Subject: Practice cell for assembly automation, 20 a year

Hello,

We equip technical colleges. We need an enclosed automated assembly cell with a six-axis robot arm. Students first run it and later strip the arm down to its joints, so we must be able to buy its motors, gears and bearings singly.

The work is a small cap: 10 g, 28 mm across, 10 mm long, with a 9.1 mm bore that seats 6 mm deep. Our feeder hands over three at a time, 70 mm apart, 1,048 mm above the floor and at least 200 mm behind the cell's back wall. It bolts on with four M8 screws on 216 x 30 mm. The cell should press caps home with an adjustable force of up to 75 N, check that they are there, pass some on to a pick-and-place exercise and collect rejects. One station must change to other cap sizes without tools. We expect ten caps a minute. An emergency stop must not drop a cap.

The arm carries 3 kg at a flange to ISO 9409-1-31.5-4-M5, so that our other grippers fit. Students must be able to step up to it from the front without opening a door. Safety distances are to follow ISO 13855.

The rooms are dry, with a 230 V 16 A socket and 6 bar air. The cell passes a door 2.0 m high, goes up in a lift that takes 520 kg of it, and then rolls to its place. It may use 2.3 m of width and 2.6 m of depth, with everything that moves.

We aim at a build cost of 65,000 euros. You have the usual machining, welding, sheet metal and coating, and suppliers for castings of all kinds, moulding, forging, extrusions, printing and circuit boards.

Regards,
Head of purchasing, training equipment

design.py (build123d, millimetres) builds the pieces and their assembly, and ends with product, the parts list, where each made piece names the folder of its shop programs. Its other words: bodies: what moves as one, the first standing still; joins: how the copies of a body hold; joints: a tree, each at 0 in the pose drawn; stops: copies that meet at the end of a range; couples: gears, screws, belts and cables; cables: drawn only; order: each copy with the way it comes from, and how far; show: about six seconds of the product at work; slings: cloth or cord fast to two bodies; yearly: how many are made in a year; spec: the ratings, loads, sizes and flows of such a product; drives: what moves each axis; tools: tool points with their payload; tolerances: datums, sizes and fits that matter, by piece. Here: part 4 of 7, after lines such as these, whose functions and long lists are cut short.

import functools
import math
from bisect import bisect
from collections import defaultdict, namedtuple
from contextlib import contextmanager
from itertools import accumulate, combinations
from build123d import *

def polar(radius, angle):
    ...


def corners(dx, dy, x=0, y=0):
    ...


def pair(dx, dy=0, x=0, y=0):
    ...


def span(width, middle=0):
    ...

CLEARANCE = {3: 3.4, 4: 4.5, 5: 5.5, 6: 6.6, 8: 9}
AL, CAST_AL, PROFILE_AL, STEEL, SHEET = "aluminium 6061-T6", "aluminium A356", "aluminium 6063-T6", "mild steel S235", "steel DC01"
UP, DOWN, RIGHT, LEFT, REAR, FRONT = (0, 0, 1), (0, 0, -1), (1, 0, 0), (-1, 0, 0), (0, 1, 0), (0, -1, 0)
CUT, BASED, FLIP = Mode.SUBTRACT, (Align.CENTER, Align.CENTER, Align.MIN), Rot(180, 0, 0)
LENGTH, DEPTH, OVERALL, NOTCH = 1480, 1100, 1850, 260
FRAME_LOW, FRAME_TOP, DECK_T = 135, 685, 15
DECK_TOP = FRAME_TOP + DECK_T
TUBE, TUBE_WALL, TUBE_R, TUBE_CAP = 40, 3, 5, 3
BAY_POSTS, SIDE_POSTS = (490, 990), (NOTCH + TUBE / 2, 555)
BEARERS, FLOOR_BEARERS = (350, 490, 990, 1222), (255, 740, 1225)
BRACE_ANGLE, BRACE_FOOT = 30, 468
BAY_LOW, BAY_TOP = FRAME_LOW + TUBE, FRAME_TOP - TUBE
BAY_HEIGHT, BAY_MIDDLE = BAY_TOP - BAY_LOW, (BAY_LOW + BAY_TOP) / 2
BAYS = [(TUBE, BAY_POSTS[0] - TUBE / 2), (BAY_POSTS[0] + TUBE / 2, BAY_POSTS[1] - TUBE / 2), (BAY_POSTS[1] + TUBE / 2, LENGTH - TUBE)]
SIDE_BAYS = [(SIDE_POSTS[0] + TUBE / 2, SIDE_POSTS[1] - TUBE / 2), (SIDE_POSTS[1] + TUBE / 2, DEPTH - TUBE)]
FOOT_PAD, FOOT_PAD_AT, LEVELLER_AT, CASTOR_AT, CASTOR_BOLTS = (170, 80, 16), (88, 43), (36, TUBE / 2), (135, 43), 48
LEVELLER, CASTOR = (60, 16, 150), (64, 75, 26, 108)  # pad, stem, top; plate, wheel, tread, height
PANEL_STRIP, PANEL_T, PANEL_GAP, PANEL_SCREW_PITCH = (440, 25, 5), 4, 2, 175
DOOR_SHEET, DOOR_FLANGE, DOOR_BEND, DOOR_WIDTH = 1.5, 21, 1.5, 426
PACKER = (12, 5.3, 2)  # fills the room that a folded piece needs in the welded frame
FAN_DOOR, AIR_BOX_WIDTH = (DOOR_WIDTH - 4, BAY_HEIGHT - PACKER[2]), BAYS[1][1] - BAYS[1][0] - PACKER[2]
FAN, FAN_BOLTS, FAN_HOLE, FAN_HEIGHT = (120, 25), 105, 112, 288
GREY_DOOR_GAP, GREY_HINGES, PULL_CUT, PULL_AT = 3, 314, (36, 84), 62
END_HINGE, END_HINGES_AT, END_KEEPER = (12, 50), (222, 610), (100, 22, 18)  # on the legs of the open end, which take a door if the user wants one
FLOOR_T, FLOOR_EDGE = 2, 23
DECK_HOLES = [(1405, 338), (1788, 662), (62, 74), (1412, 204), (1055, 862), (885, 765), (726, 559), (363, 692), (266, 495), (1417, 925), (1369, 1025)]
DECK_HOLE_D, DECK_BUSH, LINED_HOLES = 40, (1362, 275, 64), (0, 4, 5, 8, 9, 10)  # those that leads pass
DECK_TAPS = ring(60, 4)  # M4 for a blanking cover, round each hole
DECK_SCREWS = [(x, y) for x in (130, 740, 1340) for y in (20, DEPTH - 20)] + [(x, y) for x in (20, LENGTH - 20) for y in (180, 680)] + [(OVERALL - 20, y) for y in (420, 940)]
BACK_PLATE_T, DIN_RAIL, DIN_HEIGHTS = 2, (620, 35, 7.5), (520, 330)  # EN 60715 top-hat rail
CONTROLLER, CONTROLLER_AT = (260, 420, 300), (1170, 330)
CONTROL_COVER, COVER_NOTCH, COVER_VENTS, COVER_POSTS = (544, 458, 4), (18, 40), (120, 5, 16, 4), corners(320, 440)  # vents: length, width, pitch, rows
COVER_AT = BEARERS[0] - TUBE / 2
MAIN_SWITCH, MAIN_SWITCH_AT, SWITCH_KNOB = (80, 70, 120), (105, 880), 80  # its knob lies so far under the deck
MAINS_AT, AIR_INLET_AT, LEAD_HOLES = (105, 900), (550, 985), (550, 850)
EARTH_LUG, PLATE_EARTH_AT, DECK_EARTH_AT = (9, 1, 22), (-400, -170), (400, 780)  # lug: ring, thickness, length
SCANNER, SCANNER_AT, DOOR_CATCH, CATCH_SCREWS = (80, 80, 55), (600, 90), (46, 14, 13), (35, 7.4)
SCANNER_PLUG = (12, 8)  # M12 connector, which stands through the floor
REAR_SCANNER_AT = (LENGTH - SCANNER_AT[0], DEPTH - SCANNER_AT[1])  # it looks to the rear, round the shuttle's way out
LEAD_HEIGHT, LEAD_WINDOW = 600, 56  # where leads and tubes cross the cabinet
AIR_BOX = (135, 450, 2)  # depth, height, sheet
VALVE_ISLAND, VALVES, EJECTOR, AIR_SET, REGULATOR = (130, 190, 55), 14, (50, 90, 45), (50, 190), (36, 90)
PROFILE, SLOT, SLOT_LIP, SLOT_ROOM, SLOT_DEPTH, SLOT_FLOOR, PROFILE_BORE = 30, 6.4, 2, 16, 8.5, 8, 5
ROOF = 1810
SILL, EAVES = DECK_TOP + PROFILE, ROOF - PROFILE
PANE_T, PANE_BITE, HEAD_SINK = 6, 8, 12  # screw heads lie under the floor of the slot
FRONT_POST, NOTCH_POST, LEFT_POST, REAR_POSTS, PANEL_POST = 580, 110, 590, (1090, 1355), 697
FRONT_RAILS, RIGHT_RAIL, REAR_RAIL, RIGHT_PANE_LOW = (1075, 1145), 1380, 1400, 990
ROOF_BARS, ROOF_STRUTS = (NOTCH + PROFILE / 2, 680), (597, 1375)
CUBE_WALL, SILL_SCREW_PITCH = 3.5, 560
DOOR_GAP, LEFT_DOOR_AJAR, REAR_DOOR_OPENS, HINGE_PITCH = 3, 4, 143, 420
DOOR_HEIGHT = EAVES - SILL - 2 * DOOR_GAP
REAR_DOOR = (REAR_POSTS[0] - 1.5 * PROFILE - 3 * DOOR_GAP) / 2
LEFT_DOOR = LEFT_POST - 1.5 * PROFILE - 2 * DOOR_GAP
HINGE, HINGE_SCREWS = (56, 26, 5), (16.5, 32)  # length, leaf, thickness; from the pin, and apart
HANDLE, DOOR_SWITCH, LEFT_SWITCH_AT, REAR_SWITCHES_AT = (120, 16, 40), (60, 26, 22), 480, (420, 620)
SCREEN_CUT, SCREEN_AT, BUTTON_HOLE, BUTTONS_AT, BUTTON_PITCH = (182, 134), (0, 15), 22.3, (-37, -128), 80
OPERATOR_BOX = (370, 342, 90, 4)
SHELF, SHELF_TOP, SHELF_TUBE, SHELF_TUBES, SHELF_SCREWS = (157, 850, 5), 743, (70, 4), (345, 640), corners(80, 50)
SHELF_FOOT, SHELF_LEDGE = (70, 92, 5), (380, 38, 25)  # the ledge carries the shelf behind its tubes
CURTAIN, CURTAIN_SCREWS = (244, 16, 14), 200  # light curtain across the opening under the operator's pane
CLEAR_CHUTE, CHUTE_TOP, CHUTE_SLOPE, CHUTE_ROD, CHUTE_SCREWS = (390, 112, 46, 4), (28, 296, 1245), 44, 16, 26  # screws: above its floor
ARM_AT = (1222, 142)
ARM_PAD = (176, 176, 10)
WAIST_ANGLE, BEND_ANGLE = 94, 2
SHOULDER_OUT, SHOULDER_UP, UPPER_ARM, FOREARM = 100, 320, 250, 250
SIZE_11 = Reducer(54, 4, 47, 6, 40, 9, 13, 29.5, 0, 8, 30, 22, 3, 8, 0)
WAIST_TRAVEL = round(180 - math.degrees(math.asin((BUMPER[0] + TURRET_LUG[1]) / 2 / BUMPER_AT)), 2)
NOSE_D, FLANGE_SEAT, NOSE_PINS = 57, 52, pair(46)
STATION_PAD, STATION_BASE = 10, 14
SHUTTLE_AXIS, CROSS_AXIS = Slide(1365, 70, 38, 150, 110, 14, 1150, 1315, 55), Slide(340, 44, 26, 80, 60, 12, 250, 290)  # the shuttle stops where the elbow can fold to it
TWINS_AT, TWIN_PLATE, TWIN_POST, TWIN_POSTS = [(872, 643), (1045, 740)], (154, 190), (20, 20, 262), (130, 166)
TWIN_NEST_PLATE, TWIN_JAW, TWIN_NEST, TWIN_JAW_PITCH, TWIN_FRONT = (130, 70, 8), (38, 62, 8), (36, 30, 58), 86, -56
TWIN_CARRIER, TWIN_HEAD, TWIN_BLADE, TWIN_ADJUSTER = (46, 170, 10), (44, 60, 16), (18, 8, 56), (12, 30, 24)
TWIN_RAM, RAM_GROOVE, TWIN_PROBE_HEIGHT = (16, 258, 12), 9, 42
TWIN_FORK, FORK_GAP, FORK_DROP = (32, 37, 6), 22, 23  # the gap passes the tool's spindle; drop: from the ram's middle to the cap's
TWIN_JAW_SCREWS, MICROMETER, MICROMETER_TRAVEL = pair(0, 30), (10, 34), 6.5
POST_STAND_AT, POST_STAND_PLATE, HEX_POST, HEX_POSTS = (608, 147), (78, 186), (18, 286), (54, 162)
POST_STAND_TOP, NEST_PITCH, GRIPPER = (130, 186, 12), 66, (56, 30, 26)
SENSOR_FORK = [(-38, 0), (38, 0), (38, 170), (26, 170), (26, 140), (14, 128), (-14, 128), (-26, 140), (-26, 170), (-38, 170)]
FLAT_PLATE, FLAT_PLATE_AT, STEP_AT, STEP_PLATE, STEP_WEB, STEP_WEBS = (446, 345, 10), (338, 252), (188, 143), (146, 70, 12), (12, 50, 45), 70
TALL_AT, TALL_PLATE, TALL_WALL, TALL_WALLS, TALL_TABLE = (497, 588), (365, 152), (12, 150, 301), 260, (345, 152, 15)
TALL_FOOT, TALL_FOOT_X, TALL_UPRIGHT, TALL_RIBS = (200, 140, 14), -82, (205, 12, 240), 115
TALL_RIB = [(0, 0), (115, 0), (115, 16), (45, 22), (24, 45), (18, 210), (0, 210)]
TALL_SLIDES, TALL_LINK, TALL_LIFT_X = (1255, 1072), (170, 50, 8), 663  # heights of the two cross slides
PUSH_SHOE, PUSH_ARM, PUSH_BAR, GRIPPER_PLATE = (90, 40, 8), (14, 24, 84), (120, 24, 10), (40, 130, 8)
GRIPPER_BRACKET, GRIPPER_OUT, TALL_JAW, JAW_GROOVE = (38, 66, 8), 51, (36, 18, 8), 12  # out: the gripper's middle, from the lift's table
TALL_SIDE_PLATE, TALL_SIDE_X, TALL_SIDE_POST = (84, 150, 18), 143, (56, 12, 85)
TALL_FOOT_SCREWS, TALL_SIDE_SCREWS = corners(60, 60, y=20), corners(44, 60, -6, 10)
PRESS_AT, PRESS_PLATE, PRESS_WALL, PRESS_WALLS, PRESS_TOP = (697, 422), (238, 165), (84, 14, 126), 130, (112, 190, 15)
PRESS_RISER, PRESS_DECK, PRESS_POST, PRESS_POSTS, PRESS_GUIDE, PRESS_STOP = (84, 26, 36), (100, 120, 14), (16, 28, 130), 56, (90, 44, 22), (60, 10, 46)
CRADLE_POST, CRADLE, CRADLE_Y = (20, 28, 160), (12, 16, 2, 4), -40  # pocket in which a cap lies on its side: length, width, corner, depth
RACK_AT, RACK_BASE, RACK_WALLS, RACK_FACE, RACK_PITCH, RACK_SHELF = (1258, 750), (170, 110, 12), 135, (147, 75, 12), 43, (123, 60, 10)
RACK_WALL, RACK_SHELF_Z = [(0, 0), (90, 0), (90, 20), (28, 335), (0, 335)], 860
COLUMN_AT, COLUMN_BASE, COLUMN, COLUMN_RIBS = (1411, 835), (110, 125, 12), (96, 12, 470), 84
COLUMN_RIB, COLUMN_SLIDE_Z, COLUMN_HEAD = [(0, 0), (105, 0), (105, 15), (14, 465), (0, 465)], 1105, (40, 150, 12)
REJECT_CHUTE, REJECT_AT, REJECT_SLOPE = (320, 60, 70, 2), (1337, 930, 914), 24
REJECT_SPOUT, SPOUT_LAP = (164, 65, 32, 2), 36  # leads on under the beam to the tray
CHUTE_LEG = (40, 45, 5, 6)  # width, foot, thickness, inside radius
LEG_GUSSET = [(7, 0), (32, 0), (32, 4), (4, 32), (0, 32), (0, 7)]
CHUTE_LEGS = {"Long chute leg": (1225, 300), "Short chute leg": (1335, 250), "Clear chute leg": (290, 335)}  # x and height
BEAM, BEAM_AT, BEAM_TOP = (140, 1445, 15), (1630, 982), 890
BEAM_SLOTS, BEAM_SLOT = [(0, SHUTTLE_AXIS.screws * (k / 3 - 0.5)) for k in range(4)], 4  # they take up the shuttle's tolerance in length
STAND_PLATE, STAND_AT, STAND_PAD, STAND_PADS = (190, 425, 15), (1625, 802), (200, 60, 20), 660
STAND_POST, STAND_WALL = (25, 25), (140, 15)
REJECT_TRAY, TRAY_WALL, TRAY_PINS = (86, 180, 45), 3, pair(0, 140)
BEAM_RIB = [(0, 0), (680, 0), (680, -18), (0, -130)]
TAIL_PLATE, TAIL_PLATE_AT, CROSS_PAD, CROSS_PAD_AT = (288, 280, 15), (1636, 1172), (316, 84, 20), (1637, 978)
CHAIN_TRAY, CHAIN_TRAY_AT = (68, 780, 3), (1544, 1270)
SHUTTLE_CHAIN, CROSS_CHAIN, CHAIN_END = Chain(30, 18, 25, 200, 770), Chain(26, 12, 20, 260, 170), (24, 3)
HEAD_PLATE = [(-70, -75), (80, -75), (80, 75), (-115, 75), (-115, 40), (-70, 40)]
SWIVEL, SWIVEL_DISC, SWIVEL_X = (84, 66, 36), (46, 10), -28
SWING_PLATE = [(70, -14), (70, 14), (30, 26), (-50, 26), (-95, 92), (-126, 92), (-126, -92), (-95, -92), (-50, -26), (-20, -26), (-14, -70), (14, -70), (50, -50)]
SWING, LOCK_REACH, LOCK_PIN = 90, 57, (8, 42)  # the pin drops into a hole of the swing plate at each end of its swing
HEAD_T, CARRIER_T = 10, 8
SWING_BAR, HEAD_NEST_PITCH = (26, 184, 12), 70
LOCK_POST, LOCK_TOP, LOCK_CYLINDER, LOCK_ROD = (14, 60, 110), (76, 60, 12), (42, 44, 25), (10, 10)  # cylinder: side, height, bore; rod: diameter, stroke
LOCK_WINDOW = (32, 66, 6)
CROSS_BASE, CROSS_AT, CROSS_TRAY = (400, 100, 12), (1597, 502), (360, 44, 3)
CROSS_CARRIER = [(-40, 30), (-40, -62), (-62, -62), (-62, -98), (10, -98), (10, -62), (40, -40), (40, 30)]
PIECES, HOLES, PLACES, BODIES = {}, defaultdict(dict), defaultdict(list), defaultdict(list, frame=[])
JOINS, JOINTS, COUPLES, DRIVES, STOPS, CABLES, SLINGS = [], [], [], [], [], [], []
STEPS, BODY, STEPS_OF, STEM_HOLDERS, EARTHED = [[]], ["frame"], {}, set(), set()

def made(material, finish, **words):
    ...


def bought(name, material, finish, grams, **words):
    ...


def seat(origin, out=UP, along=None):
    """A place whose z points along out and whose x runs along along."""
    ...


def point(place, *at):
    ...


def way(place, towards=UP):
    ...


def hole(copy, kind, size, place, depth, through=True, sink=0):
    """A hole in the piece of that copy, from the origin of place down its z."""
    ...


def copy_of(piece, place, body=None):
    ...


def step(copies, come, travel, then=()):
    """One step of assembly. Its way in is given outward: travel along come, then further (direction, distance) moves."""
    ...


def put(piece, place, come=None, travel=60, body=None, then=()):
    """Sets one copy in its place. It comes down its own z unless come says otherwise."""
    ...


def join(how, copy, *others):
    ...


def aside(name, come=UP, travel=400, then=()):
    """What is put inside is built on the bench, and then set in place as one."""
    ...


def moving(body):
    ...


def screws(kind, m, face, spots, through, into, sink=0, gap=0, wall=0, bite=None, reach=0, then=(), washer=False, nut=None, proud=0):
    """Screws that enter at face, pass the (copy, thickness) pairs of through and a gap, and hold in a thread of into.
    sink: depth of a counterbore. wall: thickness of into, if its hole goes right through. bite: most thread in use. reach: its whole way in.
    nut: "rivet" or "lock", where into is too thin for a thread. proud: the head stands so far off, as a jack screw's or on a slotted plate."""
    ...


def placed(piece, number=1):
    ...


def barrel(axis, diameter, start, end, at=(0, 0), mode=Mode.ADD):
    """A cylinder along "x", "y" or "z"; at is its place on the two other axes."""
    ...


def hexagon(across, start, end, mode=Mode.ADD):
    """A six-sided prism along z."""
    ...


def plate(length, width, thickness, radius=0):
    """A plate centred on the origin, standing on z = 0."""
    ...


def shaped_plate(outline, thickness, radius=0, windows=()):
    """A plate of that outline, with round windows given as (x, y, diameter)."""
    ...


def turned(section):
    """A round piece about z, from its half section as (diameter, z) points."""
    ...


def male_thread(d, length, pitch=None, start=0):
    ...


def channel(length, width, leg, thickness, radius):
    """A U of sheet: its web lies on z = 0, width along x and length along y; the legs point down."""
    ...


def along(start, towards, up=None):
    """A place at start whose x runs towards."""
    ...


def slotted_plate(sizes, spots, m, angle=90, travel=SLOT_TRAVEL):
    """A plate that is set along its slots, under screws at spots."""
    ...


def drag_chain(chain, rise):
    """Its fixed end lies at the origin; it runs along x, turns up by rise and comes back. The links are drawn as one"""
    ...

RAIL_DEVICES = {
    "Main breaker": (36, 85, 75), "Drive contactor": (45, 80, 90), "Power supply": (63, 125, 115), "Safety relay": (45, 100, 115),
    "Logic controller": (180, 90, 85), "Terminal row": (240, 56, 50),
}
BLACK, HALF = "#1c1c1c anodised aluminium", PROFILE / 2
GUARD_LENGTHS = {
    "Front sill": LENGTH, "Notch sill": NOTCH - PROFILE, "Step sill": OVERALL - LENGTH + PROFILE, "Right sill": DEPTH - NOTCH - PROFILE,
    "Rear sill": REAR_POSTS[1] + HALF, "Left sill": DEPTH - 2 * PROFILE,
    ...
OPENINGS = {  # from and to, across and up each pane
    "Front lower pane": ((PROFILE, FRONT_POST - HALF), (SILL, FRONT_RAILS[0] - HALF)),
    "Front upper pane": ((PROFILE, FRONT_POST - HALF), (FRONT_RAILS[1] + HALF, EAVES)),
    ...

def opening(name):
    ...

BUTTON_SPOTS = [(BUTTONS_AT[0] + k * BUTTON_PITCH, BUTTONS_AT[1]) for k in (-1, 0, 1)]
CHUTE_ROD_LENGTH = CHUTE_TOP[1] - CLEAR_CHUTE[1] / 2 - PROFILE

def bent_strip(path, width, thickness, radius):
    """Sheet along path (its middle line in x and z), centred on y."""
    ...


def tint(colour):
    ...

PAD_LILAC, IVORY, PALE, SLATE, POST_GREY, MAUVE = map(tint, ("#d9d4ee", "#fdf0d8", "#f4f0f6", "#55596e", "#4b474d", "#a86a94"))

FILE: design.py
@made(STEEL, "zinc steel")
def make_twin_fork():
    """With the slide out, the arm sets a cap on the spindle from under it. The return stroke then presses the cap home with 86 N, and has 3 to spare."""
    (width, height, thickness), top = TWIN_FORK, TWIN_RAM[2] / 2
    side = [(width / 2, top - height), (width / 2, -2 * top), (TWIN_RAM[0] / 2 + 2, top)]
    with BuildPart() as fork:
        with BuildSketch():
            Polygon(*side, *[(-x, y) for x, y in side[::-1]], align=None)
            with Locations((0, -FORK_DROP - height / 2)):
                SlotCenterToCenter(height, FORK_GAP, rotation=90, mode=CUT)
        extrude(amount=thickness)
    return fork.part


@made(AL, tint("#b4b4a0"))
def make_twin_blade():
    return plate(*TWIN_BLADE)


@made(AL, tint("#1e9650"))
def make_twin_adjuster():
    return plate(*TWIN_ADJUSTER)


@bought("micrometer head, 6.5 travel, M6 stem", "steel", "bright steel", 25, threads=male_thread(6, 10))
def make_micrometer_head():
    """Sets the nest plate in line with the fork."""
    (d, length), reach = MICROMETER, TWIN_ADJUSTER[0] + (TWIN_PLATE[0] - TWIN_NEST_PLATE[0]) / 2
    return turned([(0, -reach), (3.5, -reach), (3.5, -10), (6, -10), (6, 0), (d - 2, 0), (d - 2, 12), (d, 16), (d, length - 10), (d + 2, length - 10), (d + 2, length), (0, length)])


# ---- Buffer stand and flat plate
@made(AL, PALE)
def make_buffer_pad():
    return plate(*POST_STAND_PLATE, STATION_PAD)


@made(AL, tint("#b4a8fa"))
def make_buffer_base():
    return plate(*POST_STAND_PLATE, STATION_BASE)


@made(AL, tint("#b4d2f0"))
def make_buffer_top():
    return plate(*POST_STAND_TOP)


@made(AL, tint("#e6d2e6"))
def make_sensor_fork():
    return shaped_plate(SENSOR_FORK, 6, 3)


@made(AL, tint("#e2e8fa"))
def make_flat_plate():
    return plate(*FLAT_PLATE)


@made(AL, tint("#a0e0ec"))
def make_step_foot():
    return plate(*STEP_PLATE)


@made(AL, tint("#7cb4be"))
def make_step_web():
    return plate(*STEP_WEB)


@made(AL, tint("#a0e0ec"))
def make_step_top():
    return plate(*STEP_PLATE)


@made(AL, tint("#6e6468"))
def make_hex_post():
    with BuildPart() as post:
        hexagon(HEX_POST[0], 0, HEX_POST[1])
    return post.part


# ---- Tall station and the press stand in front of it
@made(AL, PAD_LILAC)
def make_tall_pad():
    return plate(*TALL_PLATE, STATION_PAD)


@made(AL, tint("#c8fac8"))
def make_tall_base():
    return plate(*TALL_PLATE, STATION_BASE)


@made(AL, tint("#8c7a5a"))
def make_tall_wall():
    return plate(*TALL_WALL)


@made(AL, tint("#b4dcb4"))
def make_tall_table():
    return plate(*TALL_TABLE)


@made(AL, tint("#a0dce6"))
def make_tall_foot():
    return slotted_plate(TALL_FOOT, TALL_FOOT_SCREWS, 6)


@made(AL, tint("#2d5a78"))
def make_tall_upright():
    return plate(*TALL_UPRIGHT)


@made(AL, tint("#c8a0b9"))
def make_tall_rib():
    return shaped_plate(TALL_RIB, 12)


@made(AL, tint("#aac3c3"))
def make_tall_link():
    return plate(*TALL_LINK)


@made(AL, tint("#8c91a5"))
def make_gripper_plate():
    return plate(*GRIPPER_PLATE)


@made(AL, tint("#aac3c3"))
def make_gripper_bracket():
    return plate(*GRIPPER_BRACKET)


@made(AL, PALE)
def make_push_shoe():
    return plate(*PUSH_SHOE)


@made(AL, tint("#8ca0b4"))
def make_push_arm():
    return plate(*PUSH_ARM)


@made(AL, tint("#9bb4be"))
def make_push_bar():
    return plate(*PUSH_BAR)


@made(AL, tint("#e1f5f5"))
def make_tall_side_plate():
    return slotted_plate(TALL_SIDE_PLATE, TALL_SIDE_SCREWS, 6, 0)


@made(AL, tint("#d2cdaf"))
def make_tall_side_post():
    return plate(*TALL_SIDE_POST)


@made(AL, PAD_LILAC)
def make_press_pad():
    return plate(*PRESS_PLATE, STATION_PAD)


@made(AL, tint("#e1f5f5"))
def make_press_base():
    return plate(*PRESS_PLATE, STATION_BASE)


@made(AL, SLATE)
def make_press_wall():
    return plate(*PRESS_WALL)


@made(AL, tint("#dce1fa"))
def make_press_top():
    return plate(*PRESS_TOP)


@made(AL, tint("#b9bed7"))
def make_press_riser():
    return plate(*PRESS_RISER)


@made(AL, tint("#dce1fa"))
def make_press_deck():
    return plate(*PRESS_DECK)


@made(AL, SLATE)
def make_press_post():
    return plate(*PRESS_POST)


@made(AL, SLATE)
def make_cradle_post():
    """The arm lays a cap in its top, under the tall station's gripper."""
    with BuildPart() as post:
        add(plate(*CRADLE_POST))
        with BuildSketch(Plane.XY.offset(CRADLE_POST[2])):
            RectangleRounded(*CRADLE[:3])
        extrude(amount=-CRADLE[3], mode=CUT)
    return post.part


@made(AL, tint("#c3d7dc"))
def make_press_guide():
    return plate(*PRESS_GUIDE)


@made(AL, SLATE)
def make_press_stop():
    return plate(*PRESS_STOP)


# ---- Rack, column and reject chute
@made(AL, tint("#d2e1e6"))
def make_rack_base():
    return plate(*RACK_BASE)


@made(AL, tint("#82730f"))
def make_rack_left_wall():
    return shaped_plate(RACK_WALL, 12)


@made(AL, tint("#967d73"))
def make_rack_right_wall():
    return shaped_plate(RACK_WALL, 12)


@made(AL, tint("#557378"))
def make_rack_face():
    return plate(*RACK_FACE)


@made(AL, tint("#78f5fa"))
def make_rack_shelf():
    return plate(*RACK_SHELF)


@made(AL, tint("#dcdc96"))
def make_column_base():
    return plate(*COLUMN_BASE)


@made(AL, tint("#4b6e78"))
def make_column():
    return plate(*COLUMN)

@made(AL, MAUVE)
def make_column_rib():
    return shaped_plate(COLUMN_RIB, 12)


@made(AL, tint("#dcdcd2"))
def make_column_head():
    return plate(*COLUMN_HEAD)


@made(SHEET, "#7d7382 paint")
def make_reject_chute():
    return channel(*REJECT_CHUTE, REJECT_CHUTE[3])


@made(SHEET, "#7d7382 paint")
def make_reject_spout():
    return channel(*REJECT_SPOUT, REJECT_SPOUT[3])


def chute_leg_path(height):
    _, foot, thickness, _ = CHUTE_LEG
    return [(foot, thickness / 2), (thickness / 2, thickness / 2), (thickness / 2, height)]


@made(STEEL, "#a08ca5 paint")
def make_long_chute_leg():
    return bent_strip(chute_leg_path(CHUTE_LEGS["Long chute leg"][1]), CHUTE_LEG[0], *CHUTE_LEG[2:])


@made(STEEL, "#a08ca5 paint")
def make_short_chute_leg():
    return bent_strip(chute_leg_path(CHUTE_LEGS["Short chute leg"][1]), CHUTE_LEG[0], *CHUTE_LEG[2:])


@made(STEEL, "#a08ca5 paint")
def make_leg_gusset():
    return shaped_plate(LEG_GUSSET, CHUTE_LEG[2])


@made(STEEL, "#d0d0d0 paint")
def make_clear_chute_leg():
    return bent_strip(chute_leg_path(CHUTE_LEGS["Clear chute leg"][1]), CHUTE_LEG[0], *CHUTE_LEG[2:])


# ---- Shuttle and cross slide
STAND_TOP = DECK_TOP + STAND_PAD[2] + STAND_PLATE[2]
STAND_HEIGHT = BEAM_TOP - BEAM[2] - STAND_TOP
SHUTTLE_RISE = SHUTTLE_AXIS.height + SHUTTLE_AXIS.table_height + HEAD_T - CHAIN_TRAY[2]
CROSS_RISE = CROSS_BASE[2] + CROSS_AXIS.height + CROSS_AXIS.table_height + CARRIER_T - CROSS_TRAY[2]


@made(AL, PALE)
def make_stand_pad():
    return plate(*STAND_PAD)


@made(AL, PALE)
def make_cross_pad():
    return plate(*CROSS_PAD)


@made(AL, tint("#fafafa"))
def make_tail_plate():
    return plate(*TAIL_PLATE)


@made(AL, tint("#fae614"))
def make_stand_plate():
    return plate(*STAND_PLATE)


@made(AL, POST_GREY)
def make_stand_post():
    return plate(*STAND_POST, STAND_HEIGHT)


@made(AL, tint("#6e2896"))
def make_stand_wall():
    return plate(*STAND_WALL, STAND_HEIGHT)


@made("PA12", "#e628e6 paint")
def make_reject_tray():
    """It lifts off two pins to be emptied."""
    length, width, height = REJECT_TRAY
    with BuildPart() as tray:
        add(plate(length, width, height, TRAY_WALL + 1))
        with BuildSketch(Plane.XY.offset(TRAY_WALL)):
            RectangleRounded(length - 2 * TRAY_WALL, width - 2 * TRAY_WALL, 1)
        extrude(amount=height, mode=CUT)
        with Locations(*TRAY_PINS):
            Hole(CLEARANCE[4] / 2)
    return tray.part


@made(AL, tint("#14d2e1"))
def make_beam():
    return slotted_plate(BEAM, BEAM_SLOTS, 5, travel=BEAM_SLOT)


@made(AL, tint("#78738f"))
def make_beam_rib():
    return shaped_plate(BEAM_RIB, 10)


@made(AL, tint("#f5b4fa"))
def make_chain_tray():
    return plate(*CHAIN_TRAY)


@made(AL, PALE)
def make_head_plate():
    return shaped_plate(HEAD_PLATE, HEAD_T, 4)


@made(AL, tint("#fafac8"))
def make_swing_plate():
    return shaped_plate(SWING_PLATE, HEAD_T, 8, [(-68, 0, 30)])


@made(AL, tint("#d7d2e6"))
def make_swing_bar():
    return plate(*SWING_BAR)


@made(AL, PALE)
def make_lock_post():
    with BuildPart() as post:
        add(plate(*LOCK_POST))
        with BuildSketch(Plane.YZ):
            with Locations((0, LOCK_POST[2] / 2)):
                RectangleRounded(*LOCK_WINDOW)
        extrude(amount=LOCK_POST[0], both=True, mode=CUT)
    return post.part


@made(AL, PALE)
def make_lock_top():
    return plate(*LOCK_TOP)


@made(AL, tint("#bee1e1"))
def make_cross_base():
    return plate(*CROSS_BASE)


@made(AL, SLATE)
def make_cross_tray():
    return plate(*CROSS_TRAY)


@made(AL, tint("#e6f0fa"))
def make_cross_carrier():
    return shaped_plate(CROSS_CARRIER, CARRIER_T, 4)


@bought("cable drag chain 18 x 30, 44 links", "PA6", "#3c383e plastic", 380)
def make_shuttle_chain():
    return drag_chain(SHUTTLE_CHAIN, SHUTTLE_RISE)


@bought("cable drag chain 12 x 26, 26 links", "PA6", "#2c2c2c plastic", 130)
def make_cross_chain():
    return drag_chain(CROSS_CHAIN, CROSS_RISE)


SWIVEL_NAME = "rotary air actuator with table, size 20, 90 degrees, 1.8 N m at 0.5 MPa, shock absorbers for 0.12 J, two reed switches"
LOCK_NAME = "short-stroke air cylinder, bore 25, stroke 10, 245 N at 0.5 MPa, two reed switches"


@bought(SWIVEL_NAME, "aluminium 6061", "#8a8a8e paint", 620)
def make_swivel_body():
    with BuildPart() as body:
        add(plate(*SWIVEL, 3))
        barrel("z", 20.1, SWIVEL[2] - 14, SWIVEL[2], mode=CUT)
        for y in span(SWIVEL[1] / 2):  # shock absorbers, which also set the angle
            barrel("x", 12, -SWIVEL[0] / 2 - 14, 0, (y, SWIVEL[2] / 2 - 4))
    return body.part


@bought(SWIVEL_NAME, "aluminium 6061", "aluminium", 70)
def make_swivel_table():
    return turned([(0, -14), (20, -14), (20, 0.2), (SWIVEL_DISC[0], 0.2), SWIVEL_DISC, (0, SWIVEL_DISC[1])])


@bought(LOCK_NAME, "aluminium 6061", "#77777b paint", 150)
def make_lock_cylinder():
    side, height, bore = LOCK_CYLINDER
    with BuildPart() as body:
        add(plate(side, side, height, 7))
        with GridLocations(side, side / 3, 2, 2):
            Box(5, 4, height, align=BASED, mode=CUT)
        barrel("z", bore + 0.1, 14, 22 + LOCK_ROD[1], mode=CUT)
        barrel("z", LOCK_ROD[0] + 0.1, 0, 14, mode=CUT)
    return body.part


@bought(LOCK_NAME, "steel", "bright steel", 45)
def make_lock_rod():
    return turned([(0, -22), (LOCK_ROD[0] - 2, -22), (LOCK_ROD[0], -20), (LOCK_ROD[0], 14 + LOCK_ROD[1]), (LOCK_CYLINDER[2], 14 + LOCK_ROD[1]), (LOCK_CYLINDER[2], 22 + LOCK_ROD[1]), (0, 22 + LOCK_ROD[1])])


@bought("locating pin 8 x 42, tapered nose, M6 stud, hardened", "alloy steel", "bright steel", 18, threads=male_thread(6, 8))
def make_lock_pin():
    return turned([(0, -8), (6, -8), (6, 0), (LOCK_PIN[0], 0), (LOCK_PIN[0], LOCK_PIN[1] - 4), (LOCK_PIN[0] - 3, LOCK_PIN[1]), (0, LOCK_PIN[1])])


# ---- The cabinet
def weld(piece, place, *others, come=UP):
    """MIG fillets to each of the others."""
    copy = put(piece, place, come)
    join("weld", copy, *others)
    return copy


def bay_face(bay, out, inset=0):
    """The middle of a bay of the frame, looking out of it, with y up."""
    middle = sum(bay) / 2
    origin, x_way = {FRONT: ((middle, inset), RIGHT), REAR: ((middle, DEPTH - inset), LEFT), RIGHT: ((LENGTH - inset, middle), REAR)}[out]
    return seat((*origin, BAY_MIDDLE), out, x_way)


def build_frame():
    half, low, top = TUBE / 2, FRAME_LOW + TUBE / 2, FRAME_TOP - TUBE / 2
    xs, ys, f = (half, LENGTH - half), (half, DEPTH - half), {}
    f["low"] = [put("Bottom long rail", along((half, half, low), RIGHT))]
    ends = [weld("Bottom end rail", place, f["low"][0]) for place in (along((half, ys[1], low), FRONT), along((xs[1], half, low), REAR))]
    f["low"].append(weld("Bottom long rail", along((xs[1], ys[1], low), LEFT), *ends))
    for x in FLOOR_BEARERS:
        weld("Bearer", along((x, TUBE, low), REAR), *f["low"])
    f["pads"] = []
    for i, end in enumerate(ends):
        for j, rail in enumerate(f["low"]):
            corner, (sx, sy) = (i * LENGTH, j * DEPTH), (1 - 2 * i, 1 - 2 * j)
            spots = [(corner[0] + sx * x, corner[1] + sy * y) for x, y in (FOOT_PAD_AT, LEVELLER_AT, CASTOR_AT)]
            turn = Rot(0, 0, 180 * i) * Rot(180 * (i != j), 0, 0)
            place = Pos(*spots[0], FRAME_LOW - FOOT_PAD[2] / 2) * turn * Pos(0, 0, -FOOT_PAD[2] / 2)
            f["pads"].append((weld("Foot pad", place, end, rail, come=DOWN), rail, *spots[1:]))
    for x in (*xs, *BAY_POSTS):
        for y, rail in zip(ys, f["low"]):
            piece = "Bay leg" if x == BAY_POSTS[0] or (x, y) == (BAY_POSTS[1], ys[1]) else {(xs[1], half): "Hinge leg", (BAY_POSTS[1], half): "Catch leg"}.get((x, y), "Leg")
            f[x, y] = weld(piece, along((x, y, BAY_LOW), UP), rail)
    for y in SIDE_POSTS:
        f[xs[1], y] = weld("Leg", along((xs[1], y, BAY_LOW), UP), ends[1])
    f["ends"] = [weld("Top end rail", along((x, TUBE_CAP, top), REAR), *[leg for at, leg in f.items() if at[0] == x]) for x in xs]
    f["top"] = [weld("Top long rail", along((TUBE, y, top), RIGHT), *f["ends"], *[f[x, y] for x in BAY_POSTS]) for y in ys]
    for x in BEARERS:
        weld("Bearer", along((x, TUBE, top), REAR), *f["top"])
    arms = [weld("Overhang arm", along((LENGTH, y, top), RIGHT), f["ends"][1]) for y in (SIDE_POSTS[0], ys[1])]
    f["overhang"] = weld("Overhang rail", along((OVERALL - half, NOTCH + TUBE, top), REAR), *arms)
    for arm, y in zip(arms, (SIDE_POSTS[0], ys[1])):
        dx, dz = polar(1, BRACE_ANGLE)
        weld("Brace", along((LENGTH, y, BRACE_FOOT), (dx, 0, dz), FRONT), arm, f[xs[1], y], come=FRONT if y < DEPTH / 2 else REAR)
        weld("Tube cap", seat((OVERALL - TUBE_CAP, y, top), RIGHT), arm, come=RIGHT)
    for x, rail in zip(xs, f["ends"]):
        for y, out in ((TUBE_CAP, FRONT), (DEPTH - TUBE_CAP, REAR)):
            weld("Tube cap", seat((x, y, top), out), rail, come=out)
    for z in END_HINGES_AT:
        weld("End hinge", seat((TUBE_R + END_HINGE[0] / 2, DEPTH - TUBE, z), FRONT, UP), f[half, ys[1]], come=LEFT)
    weld("End keeper", seat((TUBE_R + END_KEEPER[1] / 2, TUBE, BAY_MIDDLE), REAR, UP), f[half, half], come=LEFT)
    f["strips"] = []
    for bay, out, legs in [(BAYS[1], FRONT, [f[x, half] for x in BAY_POSTS]), (BAYS[1], REAR, [f[x, ys[1]] for x in BAY_POSTS[::-1]]),
                           (SIDE_BAYS[0], RIGHT, [f[xs[1], y] for y in SIDE_POSTS]), (SIDE_BAYS[1], RIGHT, [f[xs[1], y] for y in (SIDE_POSTS[1], ys[1])])]:
        face = bay_face(bay, out, TUBE_R + PANEL_STRIP[2])
        places = [face * Pos(x, 0) * Rot(0, 0, math.copysign(90, x)) for x in span(bay[1] - bay[0] - PANEL_STRIP[1])]
        f["strips"].append([weld("Panel strip", place, leg, come=out) for place, leg in zip(places, legs)])
    return f


def fit_feet(frame):
    under = FRAME_LOW - FOOT_PAD[2]
    for pad, rail, foot, castor in frame["pads"]:
        hole(rail, "plain", LEVELLER[1] + 2, seat((*foot, FRAME_LOW), DOWN), TUBE_WALL)  # the stem draws up into the rail, so that the castor takes over
        hole(pad, "tap", LEVELLER[1], seat((*foot, under), DOWN), FOOT_PAD[2])
        put("Levelling foot", Pos(*foot), DOWN, 40)
        wheel = put("Castor", Pos(*castor, under) * Rot(0, 0, 180 * (castor[0] > LENGTH / 2)), DOWN)
        for y, side in zip(span(CASTOR_BOLTS), (REAR, FRONT)):
            screws("cap", 6, seat((*castor, under - 4), DOWN), pair(CASTOR_BOLTS, y=y), [(wheel, 4)], pad, wall=FOOT_PAD[2], bite=12, then=[(side, DEPTH / 4)])


def fit_earth(sheet, place, thickness=0, nut=None):
    """An earth lug with a screw of its own, on a spot that is masked from the coat. With a lock nut, the screw comes from behind."""
    lug, ring_t = put("Earth lug", place, travel=10), EARTH_LUG[1]
    EARTHED.add(sheet.piece)
    if nut == "lock":
        screws("button", 4, place * Pos(0, 0, -thickness) * FLIP, [(0, 0)], [(sheet, thickness)], lug, wall=ring_t, nut=nut)
    else:
        screws("button", 4, place * Pos(0, 0, ring_t), [(0, 0)], [(lug, ring_t)], sheet, wall=thickness, washer=not nut, nut=nut)


def control_covers():
    """The places of both; the second is the first turned over."""
    width, _, thickness = CONTROL_COVER
    middle = seat((COVER_AT - thickness / 2, DEPTH / 2, BAY_MIDDLE + FLOOR_T / 2), LEFT, FRONT)
    return [middle * Rot(0, turn, 0) * Pos(-width / 2 - 1, 0, -thickness / 2) for turn in (0, 180)]


def fit_control_covers():
    for k, place in enumerate(control_covers()):
        cover, thickness = put("Control cover", place, LEFT, 60, then=[((FRONT, REAR)[k], CONTROL_COVER[0] / 2), (LEFT, COVER_AT)]), CONTROL_COVER[2]
        for n, spot in enumerate(COVER_POSTS, 1 + k * len(COVER_POSTS)):
            screws("button", 5, seat((COVER_AT - thickness, *point(place, *spot, 0)[1:]), LEFT), [(0, 0)], [(cover, thickness)], placed("Cover post", n), washer=True)


def fit_packers(face, spots, come):
    """They are picked to fill the gap behind face, and slid in before its screws."""
    step([copy_of("Packer", face * Pos(*spot, -PACKER[2])) for spot in spots], come, 30)
    return PACKER[2]


def fit_controls(frame, floors):
    face = seat((BAYS[0][1] - BACK_PLATE_T, DEPTH / 2, BAY_MIDDLE), LEFT, FRONT)
    with aside("back plate", LEFT, 30):
        board = put("Back plate", face * Pos(0, 0, -BACK_PLATE_T))
        fit_earth(board, face * Pos(*PLATE_EARTH_AT), BACK_PLATE_T, "lock")
        for y in LEAD_HOLES:
            join("snap", put("Plate grommet", face * Pos(DEPTH / 2 - y, LEAD_HEIGHT - BAY_MIDDLE), travel=10), board)
        for cover in control_covers():
            for spot in COVER_POSTS:
                post = put("Cover post", seat((face.position.X, *point(cover, *spot, 0)[1:]), LEFT))
                screws("button", 5, post.place * Pos(0, 0, -BACK_PLATE_T) * FLIP, [(0, 0)], [(board, BACK_PLATE_T)], post)
        names = list(RAIL_DEVICES)
        for height, row in zip(DIN_HEIGHTS, (names[:5], names[5:])):
            rail = put("Mounting rail", face * Pos(0, height - BAY_MIDDLE))
            screws("button", 4, rail.place * Pos(0, 0, 1), pair(DIN_RAIL[0] - 30), [(rail, 1)], board, wall=BACK_PLATE_T, nut="rivet")
            x = 40 - DIN_RAIL[0] / 2
            for name in row:
                width = RAIL_DEVICES[name][0]
                join("snap", put(name, rail.place * Pos(x + width / 2, 0)), rail)
                x += width + 25
    for y, side in ((TUBE / 2, 1), (DEPTH - TUBE / 2, -1)):
        screws("button", 5, face, pair(0, 380, side * (DEPTH / 2 - 30)), [(board, BACK_PLATE_T)], frame[BAY_POSTS[0], y], wall=TUBE_WALL, nut="rivet")
    for at in (MAINS_AT, AIR_INLET_AT):
        put("Cable gland", Pos(*at, BAY_LOW) * FLIP, travel=20)
        put("Gland nut", Pos(*at, BAY_LOW + FLOOR_T), travel=20)
    for at, turn in ((SCANNER_AT, 0), (REAR_SCANNER_AT, 180)):
        hole(floors[1], "plain", SCANNER_PLUG[0] + 2, Pos(*at, BAY_LOW + FLOOR_T), FLOOR_T)
        scanner = put("Floor scanner", Pos(*at, BAY_LOW) * Rot(0, 0, turn) * FLIP, travel=45)
        screws("button", 4, scanner.place * Pos(0, 0, 3), pair(SCANNER[0] + 14), [(scanner, 3)], floors[1], wall=FLOOR_T, nut="rivet")
    depth, height, sheet = AIR_BOX
    back = bay_face(BAYS[1], REAR, depth + 12 - sheet) * Pos(PACKER[2] / 2, 0)
    with aside("air box", FRONT, 60):
        housing = put("Air box", back * Rot(0, 180, 0))
        for piece, at, size in (("Valve island", (-75, 90), VALVE_ISLAND), ("Air set", (90, 90), AIR_SET), ("Vacuum ejector", (-172, -110), EJECTOR),
                                ("Air regulator", (-70, -110), REGULATOR), ("Air regulator", (80, -110), REGULATOR)):
            unit = put(piece, back * Pos(*at))
            screws("button", 4, unit.place * Pos(0, 0, 3), pair(size[0] + 14), [(unit, 3)], housing, wall=sheet, nut="rivet")
    for x, out, leg in ((BAYS[1][0] + sheet, RIGHT, BAY_POSTS[0]), (BAYS[1][0] + AIR_BOX_WIDTH - sheet, LEFT, BAY_POSTS[1])):
        face, spots = seat((x, DEPTH - 26, BAY_MIDDLE), out), pair(0, 340)
        gap = fit_packers(face * Pos(0, 0, -sheet), spots, FRONT) if out == LEFT else 0
        screws("button", 5, face, spots, [(housing, sheet)], frame[leg, DEPTH - TUBE / 2], gap=gap, wall=TUBE_WALL, nut="rivet", reach=45, then=[(REAR, 80)])


def fit_panels(frame):
    for bay, out, rails in ((BAYS[0], FRONT, 0), (BAYS[0], REAR, 1), (BAYS[2], REAR, 1)):
        place = bay_face(bay, out, DOOR_SHEET) * Pos(0, -PACKER[2] / 2) * Rot(0, 0, 90)
        with aside(f"fan door {len(PLACES['Fan door']) + 1}", out, 80):
            door = put("Fan door", place)
            fan = put("Door fan", place * Pos(FAN_HEIGHT - BAY_MIDDLE, 0) * FLIP)
            screws("button", 4, place * Pos(FAN_HEIGHT - BAY_MIDDLE, 0, DOOR_SHEET), corners(FAN_BOLTS, FAN_BOLTS), [(door, DOOR_SHEET)], fan, bite=9)
        y = 13 if out == FRONT else DEPTH - 13
        for z, towards, rail in ((BAY_LOW + DOOR_SHEET, UP, frame["low"]), (BAY_LOW + FAN_DOOR[1] - DOOR_SHEET, DOWN, frame["top"])):
            face, spots = seat((sum(bay) / 2, y, z), towards), pair(320)
            gap = fit_packers(face * Pos(0, 0, -DOOR_SHEET), spots, out) if towards == DOWN else 0
            screws("button", 4, face, spots, [(door, DOOR_SHEET)], rail[rails], gap=gap, wall=TUBE_WALL, nut="rivet", then=[(REAR if out == FRONT else FRONT, 60), (UP, BAY_TOP + 100 - z)])
    for (piece, thick, bay, out), strips in zip((("Bay pane", PANEL_T, BAYS[1], FRONT), ("Bay pane", PANEL_T, BAYS[1], REAR), ("Side panel", DOOR_SHEET, SIDE_BAYS[0], RIGHT), ("Side pane", PANEL_T, SIDE_BAYS[1], RIGHT)), frame["strips"]):
        panel = put(piece, bay_face(bay, out, TUBE_R), travel=8)
        for x, strip in zip(span(bay[1] - bay[0] - PANEL_STRIP[1] - 4), strips):
            screws("button", 4, panel.place * Pos(0, 0, thick), [(x, k * PANEL_SCREW_PITCH) for k in (-1, 0, 1)], [(panel, thick)], strip, wall=PANEL_STRIP[2], bite=5.5, washer=thick == PANEL_T)


def fit_grey_door(frame):
    place, post = bay_face(BAYS[2], FRONT, FLOOR_T) * Rot(0, 0, 90), frame[LENGTH - TUBE / 2, TUBE / 2]
    catch = put("Door catch", seat((BAYS[2][0], FLOOR_T, BAY_MIDDLE), RIGHT, DOWN), FRONT)
    screws("cap", 3, catch.place * Pos(0, 0, 3), pair(CATCH_SCREWS[0], y=CATCH_SCREWS[1]), [(catch, 3)], frame[BAY_POSTS[1], TUBE / 2], wall=TUBE_WALL, nut="rivet", then=[(FRONT, 60)])
    fit_earth(post, seat((LENGTH - TUBE / 2, TUBE, BAY_LOW + 80), REAR, UP), TUBE_WALL, "rivet")
    with moving("grey door"), aside("grey door", FRONT, 60):
        door = put("Grey door", place)
        pull = put("Flush pull", place * Pos(0, DOOR_WIDTH / 2 - PULL_AT, FLOOR_T))
        screws("sunk", 3, pull.place * Pos(0, 0, 3), pair(PULL_CUT[1] + 11), [(pull, 3)], door, wall=FLOOR_T, nut="rivet")
        fit_earth(door, seat((BAYS[2][1] - 70, DOOR_FLANGE / 2 + 2, BAY_LOW + GREY_DOOR_GAP + FLOOR_T)), FLOOR_T, "lock")
    axis = seat((BAYS[2][1] - 1.5, 0, BAY_MIDDLE), FRONT, LEFT)
    hang("grey door", "Cabinet", [axis * Pos(0, y) for y in span(GREY_HINGES)], post, door, walls=(TUBE_WALL, FLOOR_T))


def build_cabinet():
    with aside("weldment"):
        frame = build_frame()
    STEPS[0][-1] = {"put": ["@weldment"]}  # the first thing on the floor
    fit_feet(frame)
    floors = []
    for piece, bay in zip(("Left floor", "Middle floor", "Right floor"), BAYS):
        floors.append(put(piece, Pos(sum(bay) / 2, DEPTH / 2, BAY_LOW), FRONT, DEPTH))
        for y, rail in zip(span(DEPTH - 60), frame["low"]):
            screws("button", 4, floors[-1].place * Pos(0, 0, FLOOR_T), pair(260, y=y), [(floors[-1], FLOOR_T)], rail, wall=TUBE_WALL, nut="rivet")
    fit_controls(frame, floors)
    fit_control_covers()
    fit_panels(frame)
    box = put("Arm controller", Pos(*CONTROLLER_AT, BAY_LOW + FLOOR_T), UP, 10, then=[(FRONT, 600)])
    screws("button", 4, box.place * Pos(0, 0, 3), corners(CONTROLLER[0] + 14, CONTROLLER[1] - 60), [(box, 3)], floors[2], wall=FLOOR_T, nut="rivet")
    fit_grey_door(frame)
    fit_earth(box, top_of(box, CONTROLLER[2]) * Pos(-80, 185) * Rot(0, 0, 180))
    with aside("deck", UP, 60):
        deck = put("Deck", Pos(0, 0, FRAME_TOP))
        fit_earth(deck, Pos(*DECK_EARTH_AT, FRAME_TOP) * Rot(0, 0, -90) * FLIP)
        switch = put("Main switch", seat((*MAIN_SWITCH_AT, FRAME_TOP), DOWN, FRONT))
        screws("button", 4, top_of(switch, 3), corners(MAIN_SWITCH[0] + 14, 40), [(switch, 3)], deck)
        for at in DECK_HOLES:
            for spot in DECK_TAPS:
                hole(deck, "tap", 4, Pos(*at, DECK_TOP) * Pos(*spot), 8, False)
        for k in LINED_HOLES:
            join("snap", put("Deck liner", Pos(*DECK_HOLES[k], FRAME_TOP) * FLIP, travel=25), deck)
        join("snap", put("Deck bush", Pos(*DECK_BUSH[:2], DECK_TOP), travel=25), deck)
    for x, y in DECK_SCREWS:
        rail = frame["overhang"] if x > LENGTH else frame["top"][y > DEPTH / 2] if TUBE < x < LENGTH - TUBE else frame["ends"][x > LENGTH / 2]
        screws("sunk", 6, Pos(0, 0, DECK_TOP), [(x, y)], [(deck, DECK_T)], rail, wall=TUBE_WALL, nut="rivet")
    return deck, frame["overhang"]


# ---- The guard
def hang(body, kind, places, post, door, walls=None, ajar=0, opens=100):
    """Hinges on the outside of a post and a door; at each place x points across the door and z out."""
    pin, (out, apart) = Pos(0, 0, HINGE[2]), HINGE_SCREWS
    for place in places:
        swung = place * pin * Rot(0, -ajar, 0) * pin.inverse()
        leaves = [copy_of(f"{kind} hinge frame leaf", place, "frame"), copy_of(f"{kind} hinge door leaf", swung, body)]
        step(leaves, way(place), 30)
        for k, (leaf, side, into) in enumerate(zip(leaves, (-1, 1), (post, door))):
            seating = {"wall": walls[k], "nut": "rivet"} if walls else {"gap": SLOT_DEPTH, "wall": PROFILE - 2 * SLOT_DEPTH}
            screws("sunk", 5 - bool(walls), leaf.place * pin, pair(0, apart, side * out), [(leaf, HINGE[2])], into, **seating)
    JOINTS.append({"name": body, "type": "hinge", "on": "frame", "moves": body, "at": point(places[0], 0, 0, HINGE[2]), "axis": way(places[0], FRONT), "range": [-ajar, opens - ajar],
                   "holds_by": "hand"})  # swung by hand; a magnet holds each door shut


def end_screw(member, at_start, through):
    """A button screw through one profile into the end of another."""
    length = GUARD_LENGTHS[member.piece]
    face = member.place * (seat((-PROFILE, 0, 0), LEFT) if at_start else seat((length + PROFILE, 0, 0), RIGHT))
    screws("button", 6, face, [(0, 0)], [(through, PROFILE)], member, sink=HEAD_SINK, bite=14)


def cube_screw(member, at_start):
    length = GUARD_LENGTHS[member.piece]
    screws("button", 6, member.place * (seat((-CUBE_WALL, 0, 0), LEFT) if at_start else seat((length + CUBE_WALL, 0, 0), RIGHT)), [(0, 0)], [], member, gap=CUBE_WALL, bite=13, reach=45)


def wall_pane(name, out, level):
    (a, b), (low, top) = OPENINGS[name]
    middle = ((a + b) / 2, level) if out in (FRONT, REAR) else (level, (a + b) / 2)
    return seat((*middle, (low + top) / 2), out, {FRONT: RIGHT, REAR: LEFT, RIGHT: REAR, LEFT: FRONT}[out]) * Pos(0, 0, -PANE_T / 2)

def build_walls(deck):
    right, rear, z, posts = OVERALL - HALF, DEPTH - HALF, DECK_TOP + HALF, {}
    for sill, start, towards, standing in (
        ("Front sill", (0, HALF), RIGHT, [("Front corner post", HALF), ("Front post", FRONT_POST)]),
        ("Notch sill", (LENGTH - HALF, PROFILE), REAR, [("Plain post", NOTCH_POST - PROFILE)]),
        ("Step sill", (LENGTH - PROFILE, NOTCH + HALF), RIGHT, [("Step post", OVERALL - LENGTH + HALF)]),
        ("Right sill", (right, NOTCH + PROFILE), REAR, [("Rear corner post", rear - NOTCH - PROFILE)]),
        ("Rear sill", (0, rear), RIGHT, [("Hinge post", HALF), ("Hinge post", REAR_POSTS[0]), ("Rear post", REAR_POSTS[1])]),
        ("Left sill", (HALF, PROFILE), REAR, [("Plain post", LEFT_POST - PROFILE)]),
    ):
        place, length = along((*start, z), towards), GUARD_LENGTHS[sill]
        with aside(sill.lower(), UP, 60):
            rail = put(sill, place)
            for piece, x in standing:
                at = point(place, x, 0, HALF)
                posts[round(at[0]), round(at[1])] = post = put(piece, along(tuple(at), UP), UP)
                end_screw(post, True, rail)
        count = 2 + (length > 2 * SILL_SCREW_PITCH)
        spots = [(45 + (length - 110) * k / (count - 1), 0) for k in range(count)] if length > NOTCH else [(20, 0), (length - 40, 0)]
        screws("button", 6, place * Pos(0, 0, HALF), spots, [(rail, PROFILE)], deck, sink=HEAD_SINK, wall=DECK_T, bite=12)

    def rail_between(piece, start, towards, ends):
        rail = put(piece, along(start, towards), UP, 30)
        for at_start, at in zip((True, False), ends):
            end_screw(rail, at_start, posts[at])
        return rail

    def drop(name, out, level):
        return put(name, wall_pane(name, out, level), UP, ROOF - OPENINGS[name][1][0])

    drop("Front lower pane", FRONT, HALF)
    rails = [rail_between("Front rail", (PROFILE, HALF, height), RIGHT, [(HALF, HALF), (FRONT_POST, HALF)]) for height in FRONT_RAILS]
    drop("Front upper pane", FRONT, HALF)
    rail_between("Rear rail", (REAR_POSTS[1] + HALF, rear, REAR_RAIL), RIGHT, [(REAR_POSTS[1], rear), (right, rear)])
    for name, out, level in (("Left pane", LEFT, HALF), ("Rear pane", REAR, rear), ("Rear upper pane", REAR, rear)):
        drop(name, out, level)
    hanging = drop("Right lower pane", RIGHT, right + (SLOT - PANE_T) / 2)
    with aside("right rail", UP, 450):
        rail = put("Right rail", along((right, NOTCH + PROFILE, RIGHT_RAIL), REAR))
        posts[right, PANEL_POST] = put("Panel post", along((right, PANEL_POST, RIGHT_RAIL + HALF), UP), UP)
        end_screw(posts[right, PANEL_POST], True, rail)
    join("glue", hanging, rail, posts[right, NOTCH + HALF], posts[right, rear])  # bonded to the outer lips of the slots
    end_screw(rail, True, posts[right, NOTCH + HALF])
    end_screw(rail, False, posts[right, rear])
    drop("Right upper pane", RIGHT, right)
    build_operator_panel(wall_pane("Operator pane", RIGHT, right))
    return posts, rails[1]


def build_operator_panel(place):
    front = place * Pos(0, 0, PANE_T)
    with aside("operator panel", UP, 420):
        face = put("Operator pane", place)
        screen = put("Touch panel", front * Pos(*SCREEN_AT))
        screws("sunk", 3, screen.place * Pos(0, 0, 4), corners(SCREEN_CUT[0] + 14, SCREEN_CUT[1] - 20), [(screen, 4)], face, wall=PANE_T)
        for piece, spot in zip(("Start button", "Reset button", "Stop button"), BUTTON_SPOTS):
            put(piece, front * Pos(*spot))
            put("Button nut", place * Pos(*spot) * FLIP)
        join("glue", put("Operator box", place * Pos(0, 0, OPERATOR_BOX[3] - OPERATOR_BOX[2]) * FLIP), face)


def build_roof(posts):
    z, right, rear = ROOF - HALF, OVERALL - HALF, DEPTH - HALF

    def member(piece, x, y, towards, come=REAR):
        return put(piece, along((x, y, z), towards), come, 40)

    def cube(x, y, turn, come=UP):
        return put("Corner cube", Pos(x, y, z) * Rot(0, 0, turn), come, 40)

    def glaze(name, y):
        put(name, Pos(sum(OPENINGS[name][0]) / 2, y + opening(name)[1] / 2, z - PANE_T / 2), REAR, DEPTH - y)

    def cube_screws(*ends):
        for rail, at_start in ends:
            cube_screw(rail, at_start)

    with aside("roof", UP, 60):
        front = member("Front eaves", PROFILE, HALF, RIGHT)
        cube(HALF, HALF, 0)
        cube(LENGTH - HALF, HALF, 90)
        left, notch = member("Left eaves", HALF, PROFILE, REAR), member("Notch eaves", LENGTH - HALF, PROFILE, REAR)
        cube_screws((front, True), (front, False), (left, True), (notch, True))
        strut = member("Short roof strut", ROOF_STRUTS[0], PROFILE, REAR)
        end_screw(strut, True, front)
        for name in ("Front left roof pane", "Front right roof pane"):
            glaze(name, PROFILE)
        bar = member("Front roof bar", PROFILE, ROOF_BARS[0], RIGHT)
        for rail, at_start, through in ((bar, True, left), (strut, False, bar), (notch, False, bar)):
            end_screw(rail, at_start, through)
        cube(right, ROOF_BARS[0], 90)
        side = member("Right eaves", right, NOTCH + PROFILE, REAR)
        cube_screws((bar, False), (side, True))
        for y, piece, next_y in zip(ROOF_BARS, ("Middle roof bar", "Rear eaves"), (ROOF_BARS[1], rear)):
            struts = [member("Roof strut", x, y + HALF, REAR) for x in ROOF_STRUTS]
            for name in ("Left roof pane", "Middle roof pane", "Right roof pane"):
                glaze(name, y + HALF)
            bar = member(piece, PROFILE, next_y, RIGHT)
            for strut in struts:
                end_screw(strut, False, bar)
            if next_y != rear:
                end_screw(bar, True, left)
                end_screw(bar, False, side)
        cube(right, rear, 180)
        cube(HALF, rear, 270)
        cube_screws((bar, True), (bar, False), (left, False), (side, False))
    for (x, y), post in posts.items():
        if x in (HALF, right) and y in (HALF, NOTCH + HALF, rear):
            cube_screw(post, False)
        else:
            end_screw(post, False, front if y == HALF else bar if y == rear else left if x == HALF else side if x == right else notch)


def build_door(body, hinge_at, out, across, post, width, rail, glass, switch, ajar=0, opens=180):
    """A framed door; across points from its hinges to its handle, and its switch stands so far from them."""
    place, pin = seat((*hinge_at, (SILL + EAVES) / 2), out, across), Pos(0, 0, HINGE[2])
    leaf = place * pin * Rot(0, -ajar, 0) * pin.inverse() * Pos(DOOR_GAP / 2, 0, -HALF)
    with moving(body), aside(body, way(leaf), 60):
        stiles = [put("Hinge stile", leaf * along((HALF, -DOOR_HEIGHT / 2, 0), REAR))]
        rails = [put(rail, leaf * along((PROFILE, y, 0), RIGHT)) for y in span(DOOR_HEIGHT - PROFILE)]
        for member in rails:
            end_screw(member, True, stiles[0])
        put(glass, leaf * Pos(width / 2, 0, -PANE_T / 2), way(leaf, RIGHT), width)
        stiles.append(put("Lock stile", leaf * along((width - HALF, -DOOR_HEIGHT / 2, 0), REAR), way(leaf, RIGHT)))
        for member in rails:
            end_screw(member, False, stiles[1])
        low = min(rails, key=lambda member: member.place.position.Z)
        join("glue", put("Door actuator", low.place * Pos(switch - PROFILE - DOOR_GAP / 2, 0, -HALF), way(leaf, DOWN), 15), low)  # bonded, so that it can't be taken off to cheat the switch
        handle = put("Door handle", leaf * Pos(width - HALF, 0, HALF))
        screws("cap", 5, handle.place * Pos(0, 0, 10), pair(0, HANDLE[0]), [(handle, 10)], stiles[1], gap=SLOT_DEPTH, wall=PROFILE - 2 * SLOT_DEPTH)
    hang(body, "Guard", [place * Pos(0, k * HINGE_PITCH) for k in (-1, 0, 1)], post, stiles[0], ajar=ajar, opens=opens)


def fit_door_switch(sill, x, y, inward):
    """It stands inside the sill, where it also stops the door."""
    switch = put("Door switch", seat((x, y, DECK_TOP + HALF), inward, tuple(Vector(inward).cross(Vector(UP)))), travel=20)
    screws("button", 5, switch.place * Pos(0, 0, 6), pair(DOOR_SWITCH[0] - 14), [(switch, 6)], sill, gap=SLOT_DEPTH, wall=PROFILE - 2 * SLOT_DEPTH)


def build_guard(deck, overhang):
    posts, front_rail = build_walls(deck)
    x, y, z = CHUTE_TOP
    slope = Pos(x, y, z) * Rot(0, CHUTE_SLOPE, 0) * Pos(CLEAR_CHUTE[0] / 2, 0, 0) * Rot(0, 0, 90) * FLIP
    fall, line = math.tan(math.radians(CHUTE_SLOPE)), z + CHUTE_SCREWS / math.cos(math.radians(CHUTE_SLOPE))
    rod_x, (leg_x, _), side = x + (line - FRONT_RAILS[1]) / fall, CHUTE_LEGS["Clear chute leg"], y + CLEAR_CHUTE[1] / 2
    leg = fit_chute_leg("Clear chute leg", side, placed("Flat plate"), DECK_TOP + FLAT_PLATE[2], FLAT_PLATE[2])
    with aside("clear chute", UP, 700):
        rod = put("Chute rod", seat((rod_x, PROFILE, FRONT_RAILS[1]), REAR))
        chute = put("Clear chute", slope, REAR)
        screws("button", 5, rod.place * Pos(0, 0, CHUTE_ROD_LENGTH + CLEAR_CHUTE[3]), [(0, 0)], [(chute, CLEAR_CHUTE[3])], rod, washer=True)
    screws("button", 6, seat((rod_x, 0, FRONT_RAILS[1]), FRONT), [(0, 0)], [(front_rail, PROFILE)], rod, sink=HEAD_SINK, bite=14)
    screws("button", 4, seat((leg_x, side + CHUTE_LEG[2], line - (leg_x - x) * fall), REAR), pair(16, -16 * fall), [(leg, CHUTE_LEG[2])], chute, wall=CLEAR_CHUTE[3], nut="lock")
    fit_door_switch(placed("Left sill"), PROFILE, LEFT_SWITCH_AT, RIGHT)
    for x in REAR_SWITCHES_AT:
        fit_door_switch(placed("Rear sill"), x, DEPTH - PROFILE, FRONT)
    for y, inward in ((NOTCH + HALF, REAR), (DEPTH - HALF, FRONT)):
        bar = put("Light curtain", seat((OVERALL - HALF, y + HALF * inward[1], (SILL + RIGHT_PANE_LOW - PANE_BITE) / 2), inward, UP), RIGHT, 40)
        screws("button", 4, top_of(bar, CURTAIN[2]), pair(CURTAIN_SCREWS), [(bar, CURTAIN[2])], posts[OVERALL - HALF, y], gap=SLOT_DEPTH, wall=PROFILE - 2 * SLOT_DEPTH, then=[(RIGHT, 40)])
    build_roof(posts)
    edge, far, y = PROFILE + DOOR_GAP / 2, REAR_POSTS[0] - HALF - DOOR_GAP / 2, DEPTH - HALF
    build_door("left door", (0, edge), LEFT, REAR, posts[HALF, HALF], LEFT_DOOR, "Left door rail", "Left door pane", LEFT_SWITCH_AT - edge, LEFT_DOOR_AJAR)
    build_door("hatch door", (edge, DEPTH), REAR, RIGHT, posts[HALF, y], REAR_DOOR, "Rear door rail", "Hatch door pane", REAR_SWITCHES_AT[0] - edge)
    build_door("rear door", (far, DEPTH), REAR, LEFT, posts[REAR_POSTS[0], y], REAR_DOOR, "Rear door rail", "Door pane", far - REAR_SWITCHES_AT[1], opens=REAR_DOOR_OPENS)
    tubes, top = [], SHELF_TOP - SHELF[2]
    with aside("shelf", RIGHT, 60):
        shelf = put("Shelf", Pos(OVERALL + SHELF_FOOT[2] + SHELF[0] / 2, NOTCH + SHELF[1] / 2, top))
        for y in SHELF_TUBES:
            arm = put("Shelf tube", Pos(OVERALL + SHELF_FOOT[2], y, top - SHELF_TUBE[0] / 2), DOWN)
            tubes.append(put("Shelf foot", seat((OVERALL, y, top - SHELF_FOOT[1] / 2), RIGHT), LEFT))
            join("glue", arm, shelf, tubes[-1])
            screws("button", 4, Pos(shelf.place.position.X, y, SHELF_TOP), SHELF_SCREWS, [(shelf, SHELF[2])], arm, wall=SHELF_TUBE[1], washer=True, nut="lock", then=[(RIGHT, SHELF[0])])
        length, height, thickness = SHELF_LEDGE
        ledge = put("Shelf ledge", seat((OVERALL, DEPTH - length / 2, top - height / 2), RIGHT), DOWN)
        join("glue", ledge, shelf)
    screws("cap", 5, top_of(ledge, thickness), [(x, DECK_TOP + HALF - top + height / 2) for x in (-160, -20, 150)], [(ledge, thickness)], placed("Right sill"),
           gap=SLOT_DEPTH, wall=PROFILE - 2 * SLOT_DEPTH, reach=SHELF[0] + 30, washer=True)
    for foot, y in zip(tubes, SHELF_TUBES):
        screws("button", 5, seat((OVERALL + SHELF_FOOT[2], y, FRAME_TOP - 27), RIGHT), pair(40), [(foot, SHELF_FOOT[2])], overhang, wall=TUBE_WALL, washer=True, nut="rivet")
        screws("button", 5, seat((OVERALL + SHELF_FOOT[2], y, DECK_TOP + HALF), RIGHT), pair(40), [(foot, SHELF_FOOT[2])], placed("Right sill"),
               gap=SLOT_DEPTH, wall=PROFILE - 2 * SLOT_DEPTH, reach=SHELF[0] + 30, washer=True)


# ---- The arm, from the foot outward
FOOT = Pos(*ARM_AT, DECK_TOP + ARM_PAD[2])
WAIST = FOOT * Rot(0, 0, 180 + WAIST_ANGLE)
WAIST_RANGE = [round(side * WAIST_TRAVEL - WAIST_ANGLE, 2) for side in (-1, 1)]
UPPER = WAIST * Pos(SHOULDER_OUT, 0, SHOULDER_UP)
ELBOW = UPPER * Pos(0, 0, UPPER_ARM)
WRIST = ELBOW * Pos(FOREARM, 0, 0) * Rot(0, 0, BEND_ANGLE)
FLANGE = WRIST * seat((FLANGE_SEAT + SIZE_11.out, 0, 0), RIGHT)
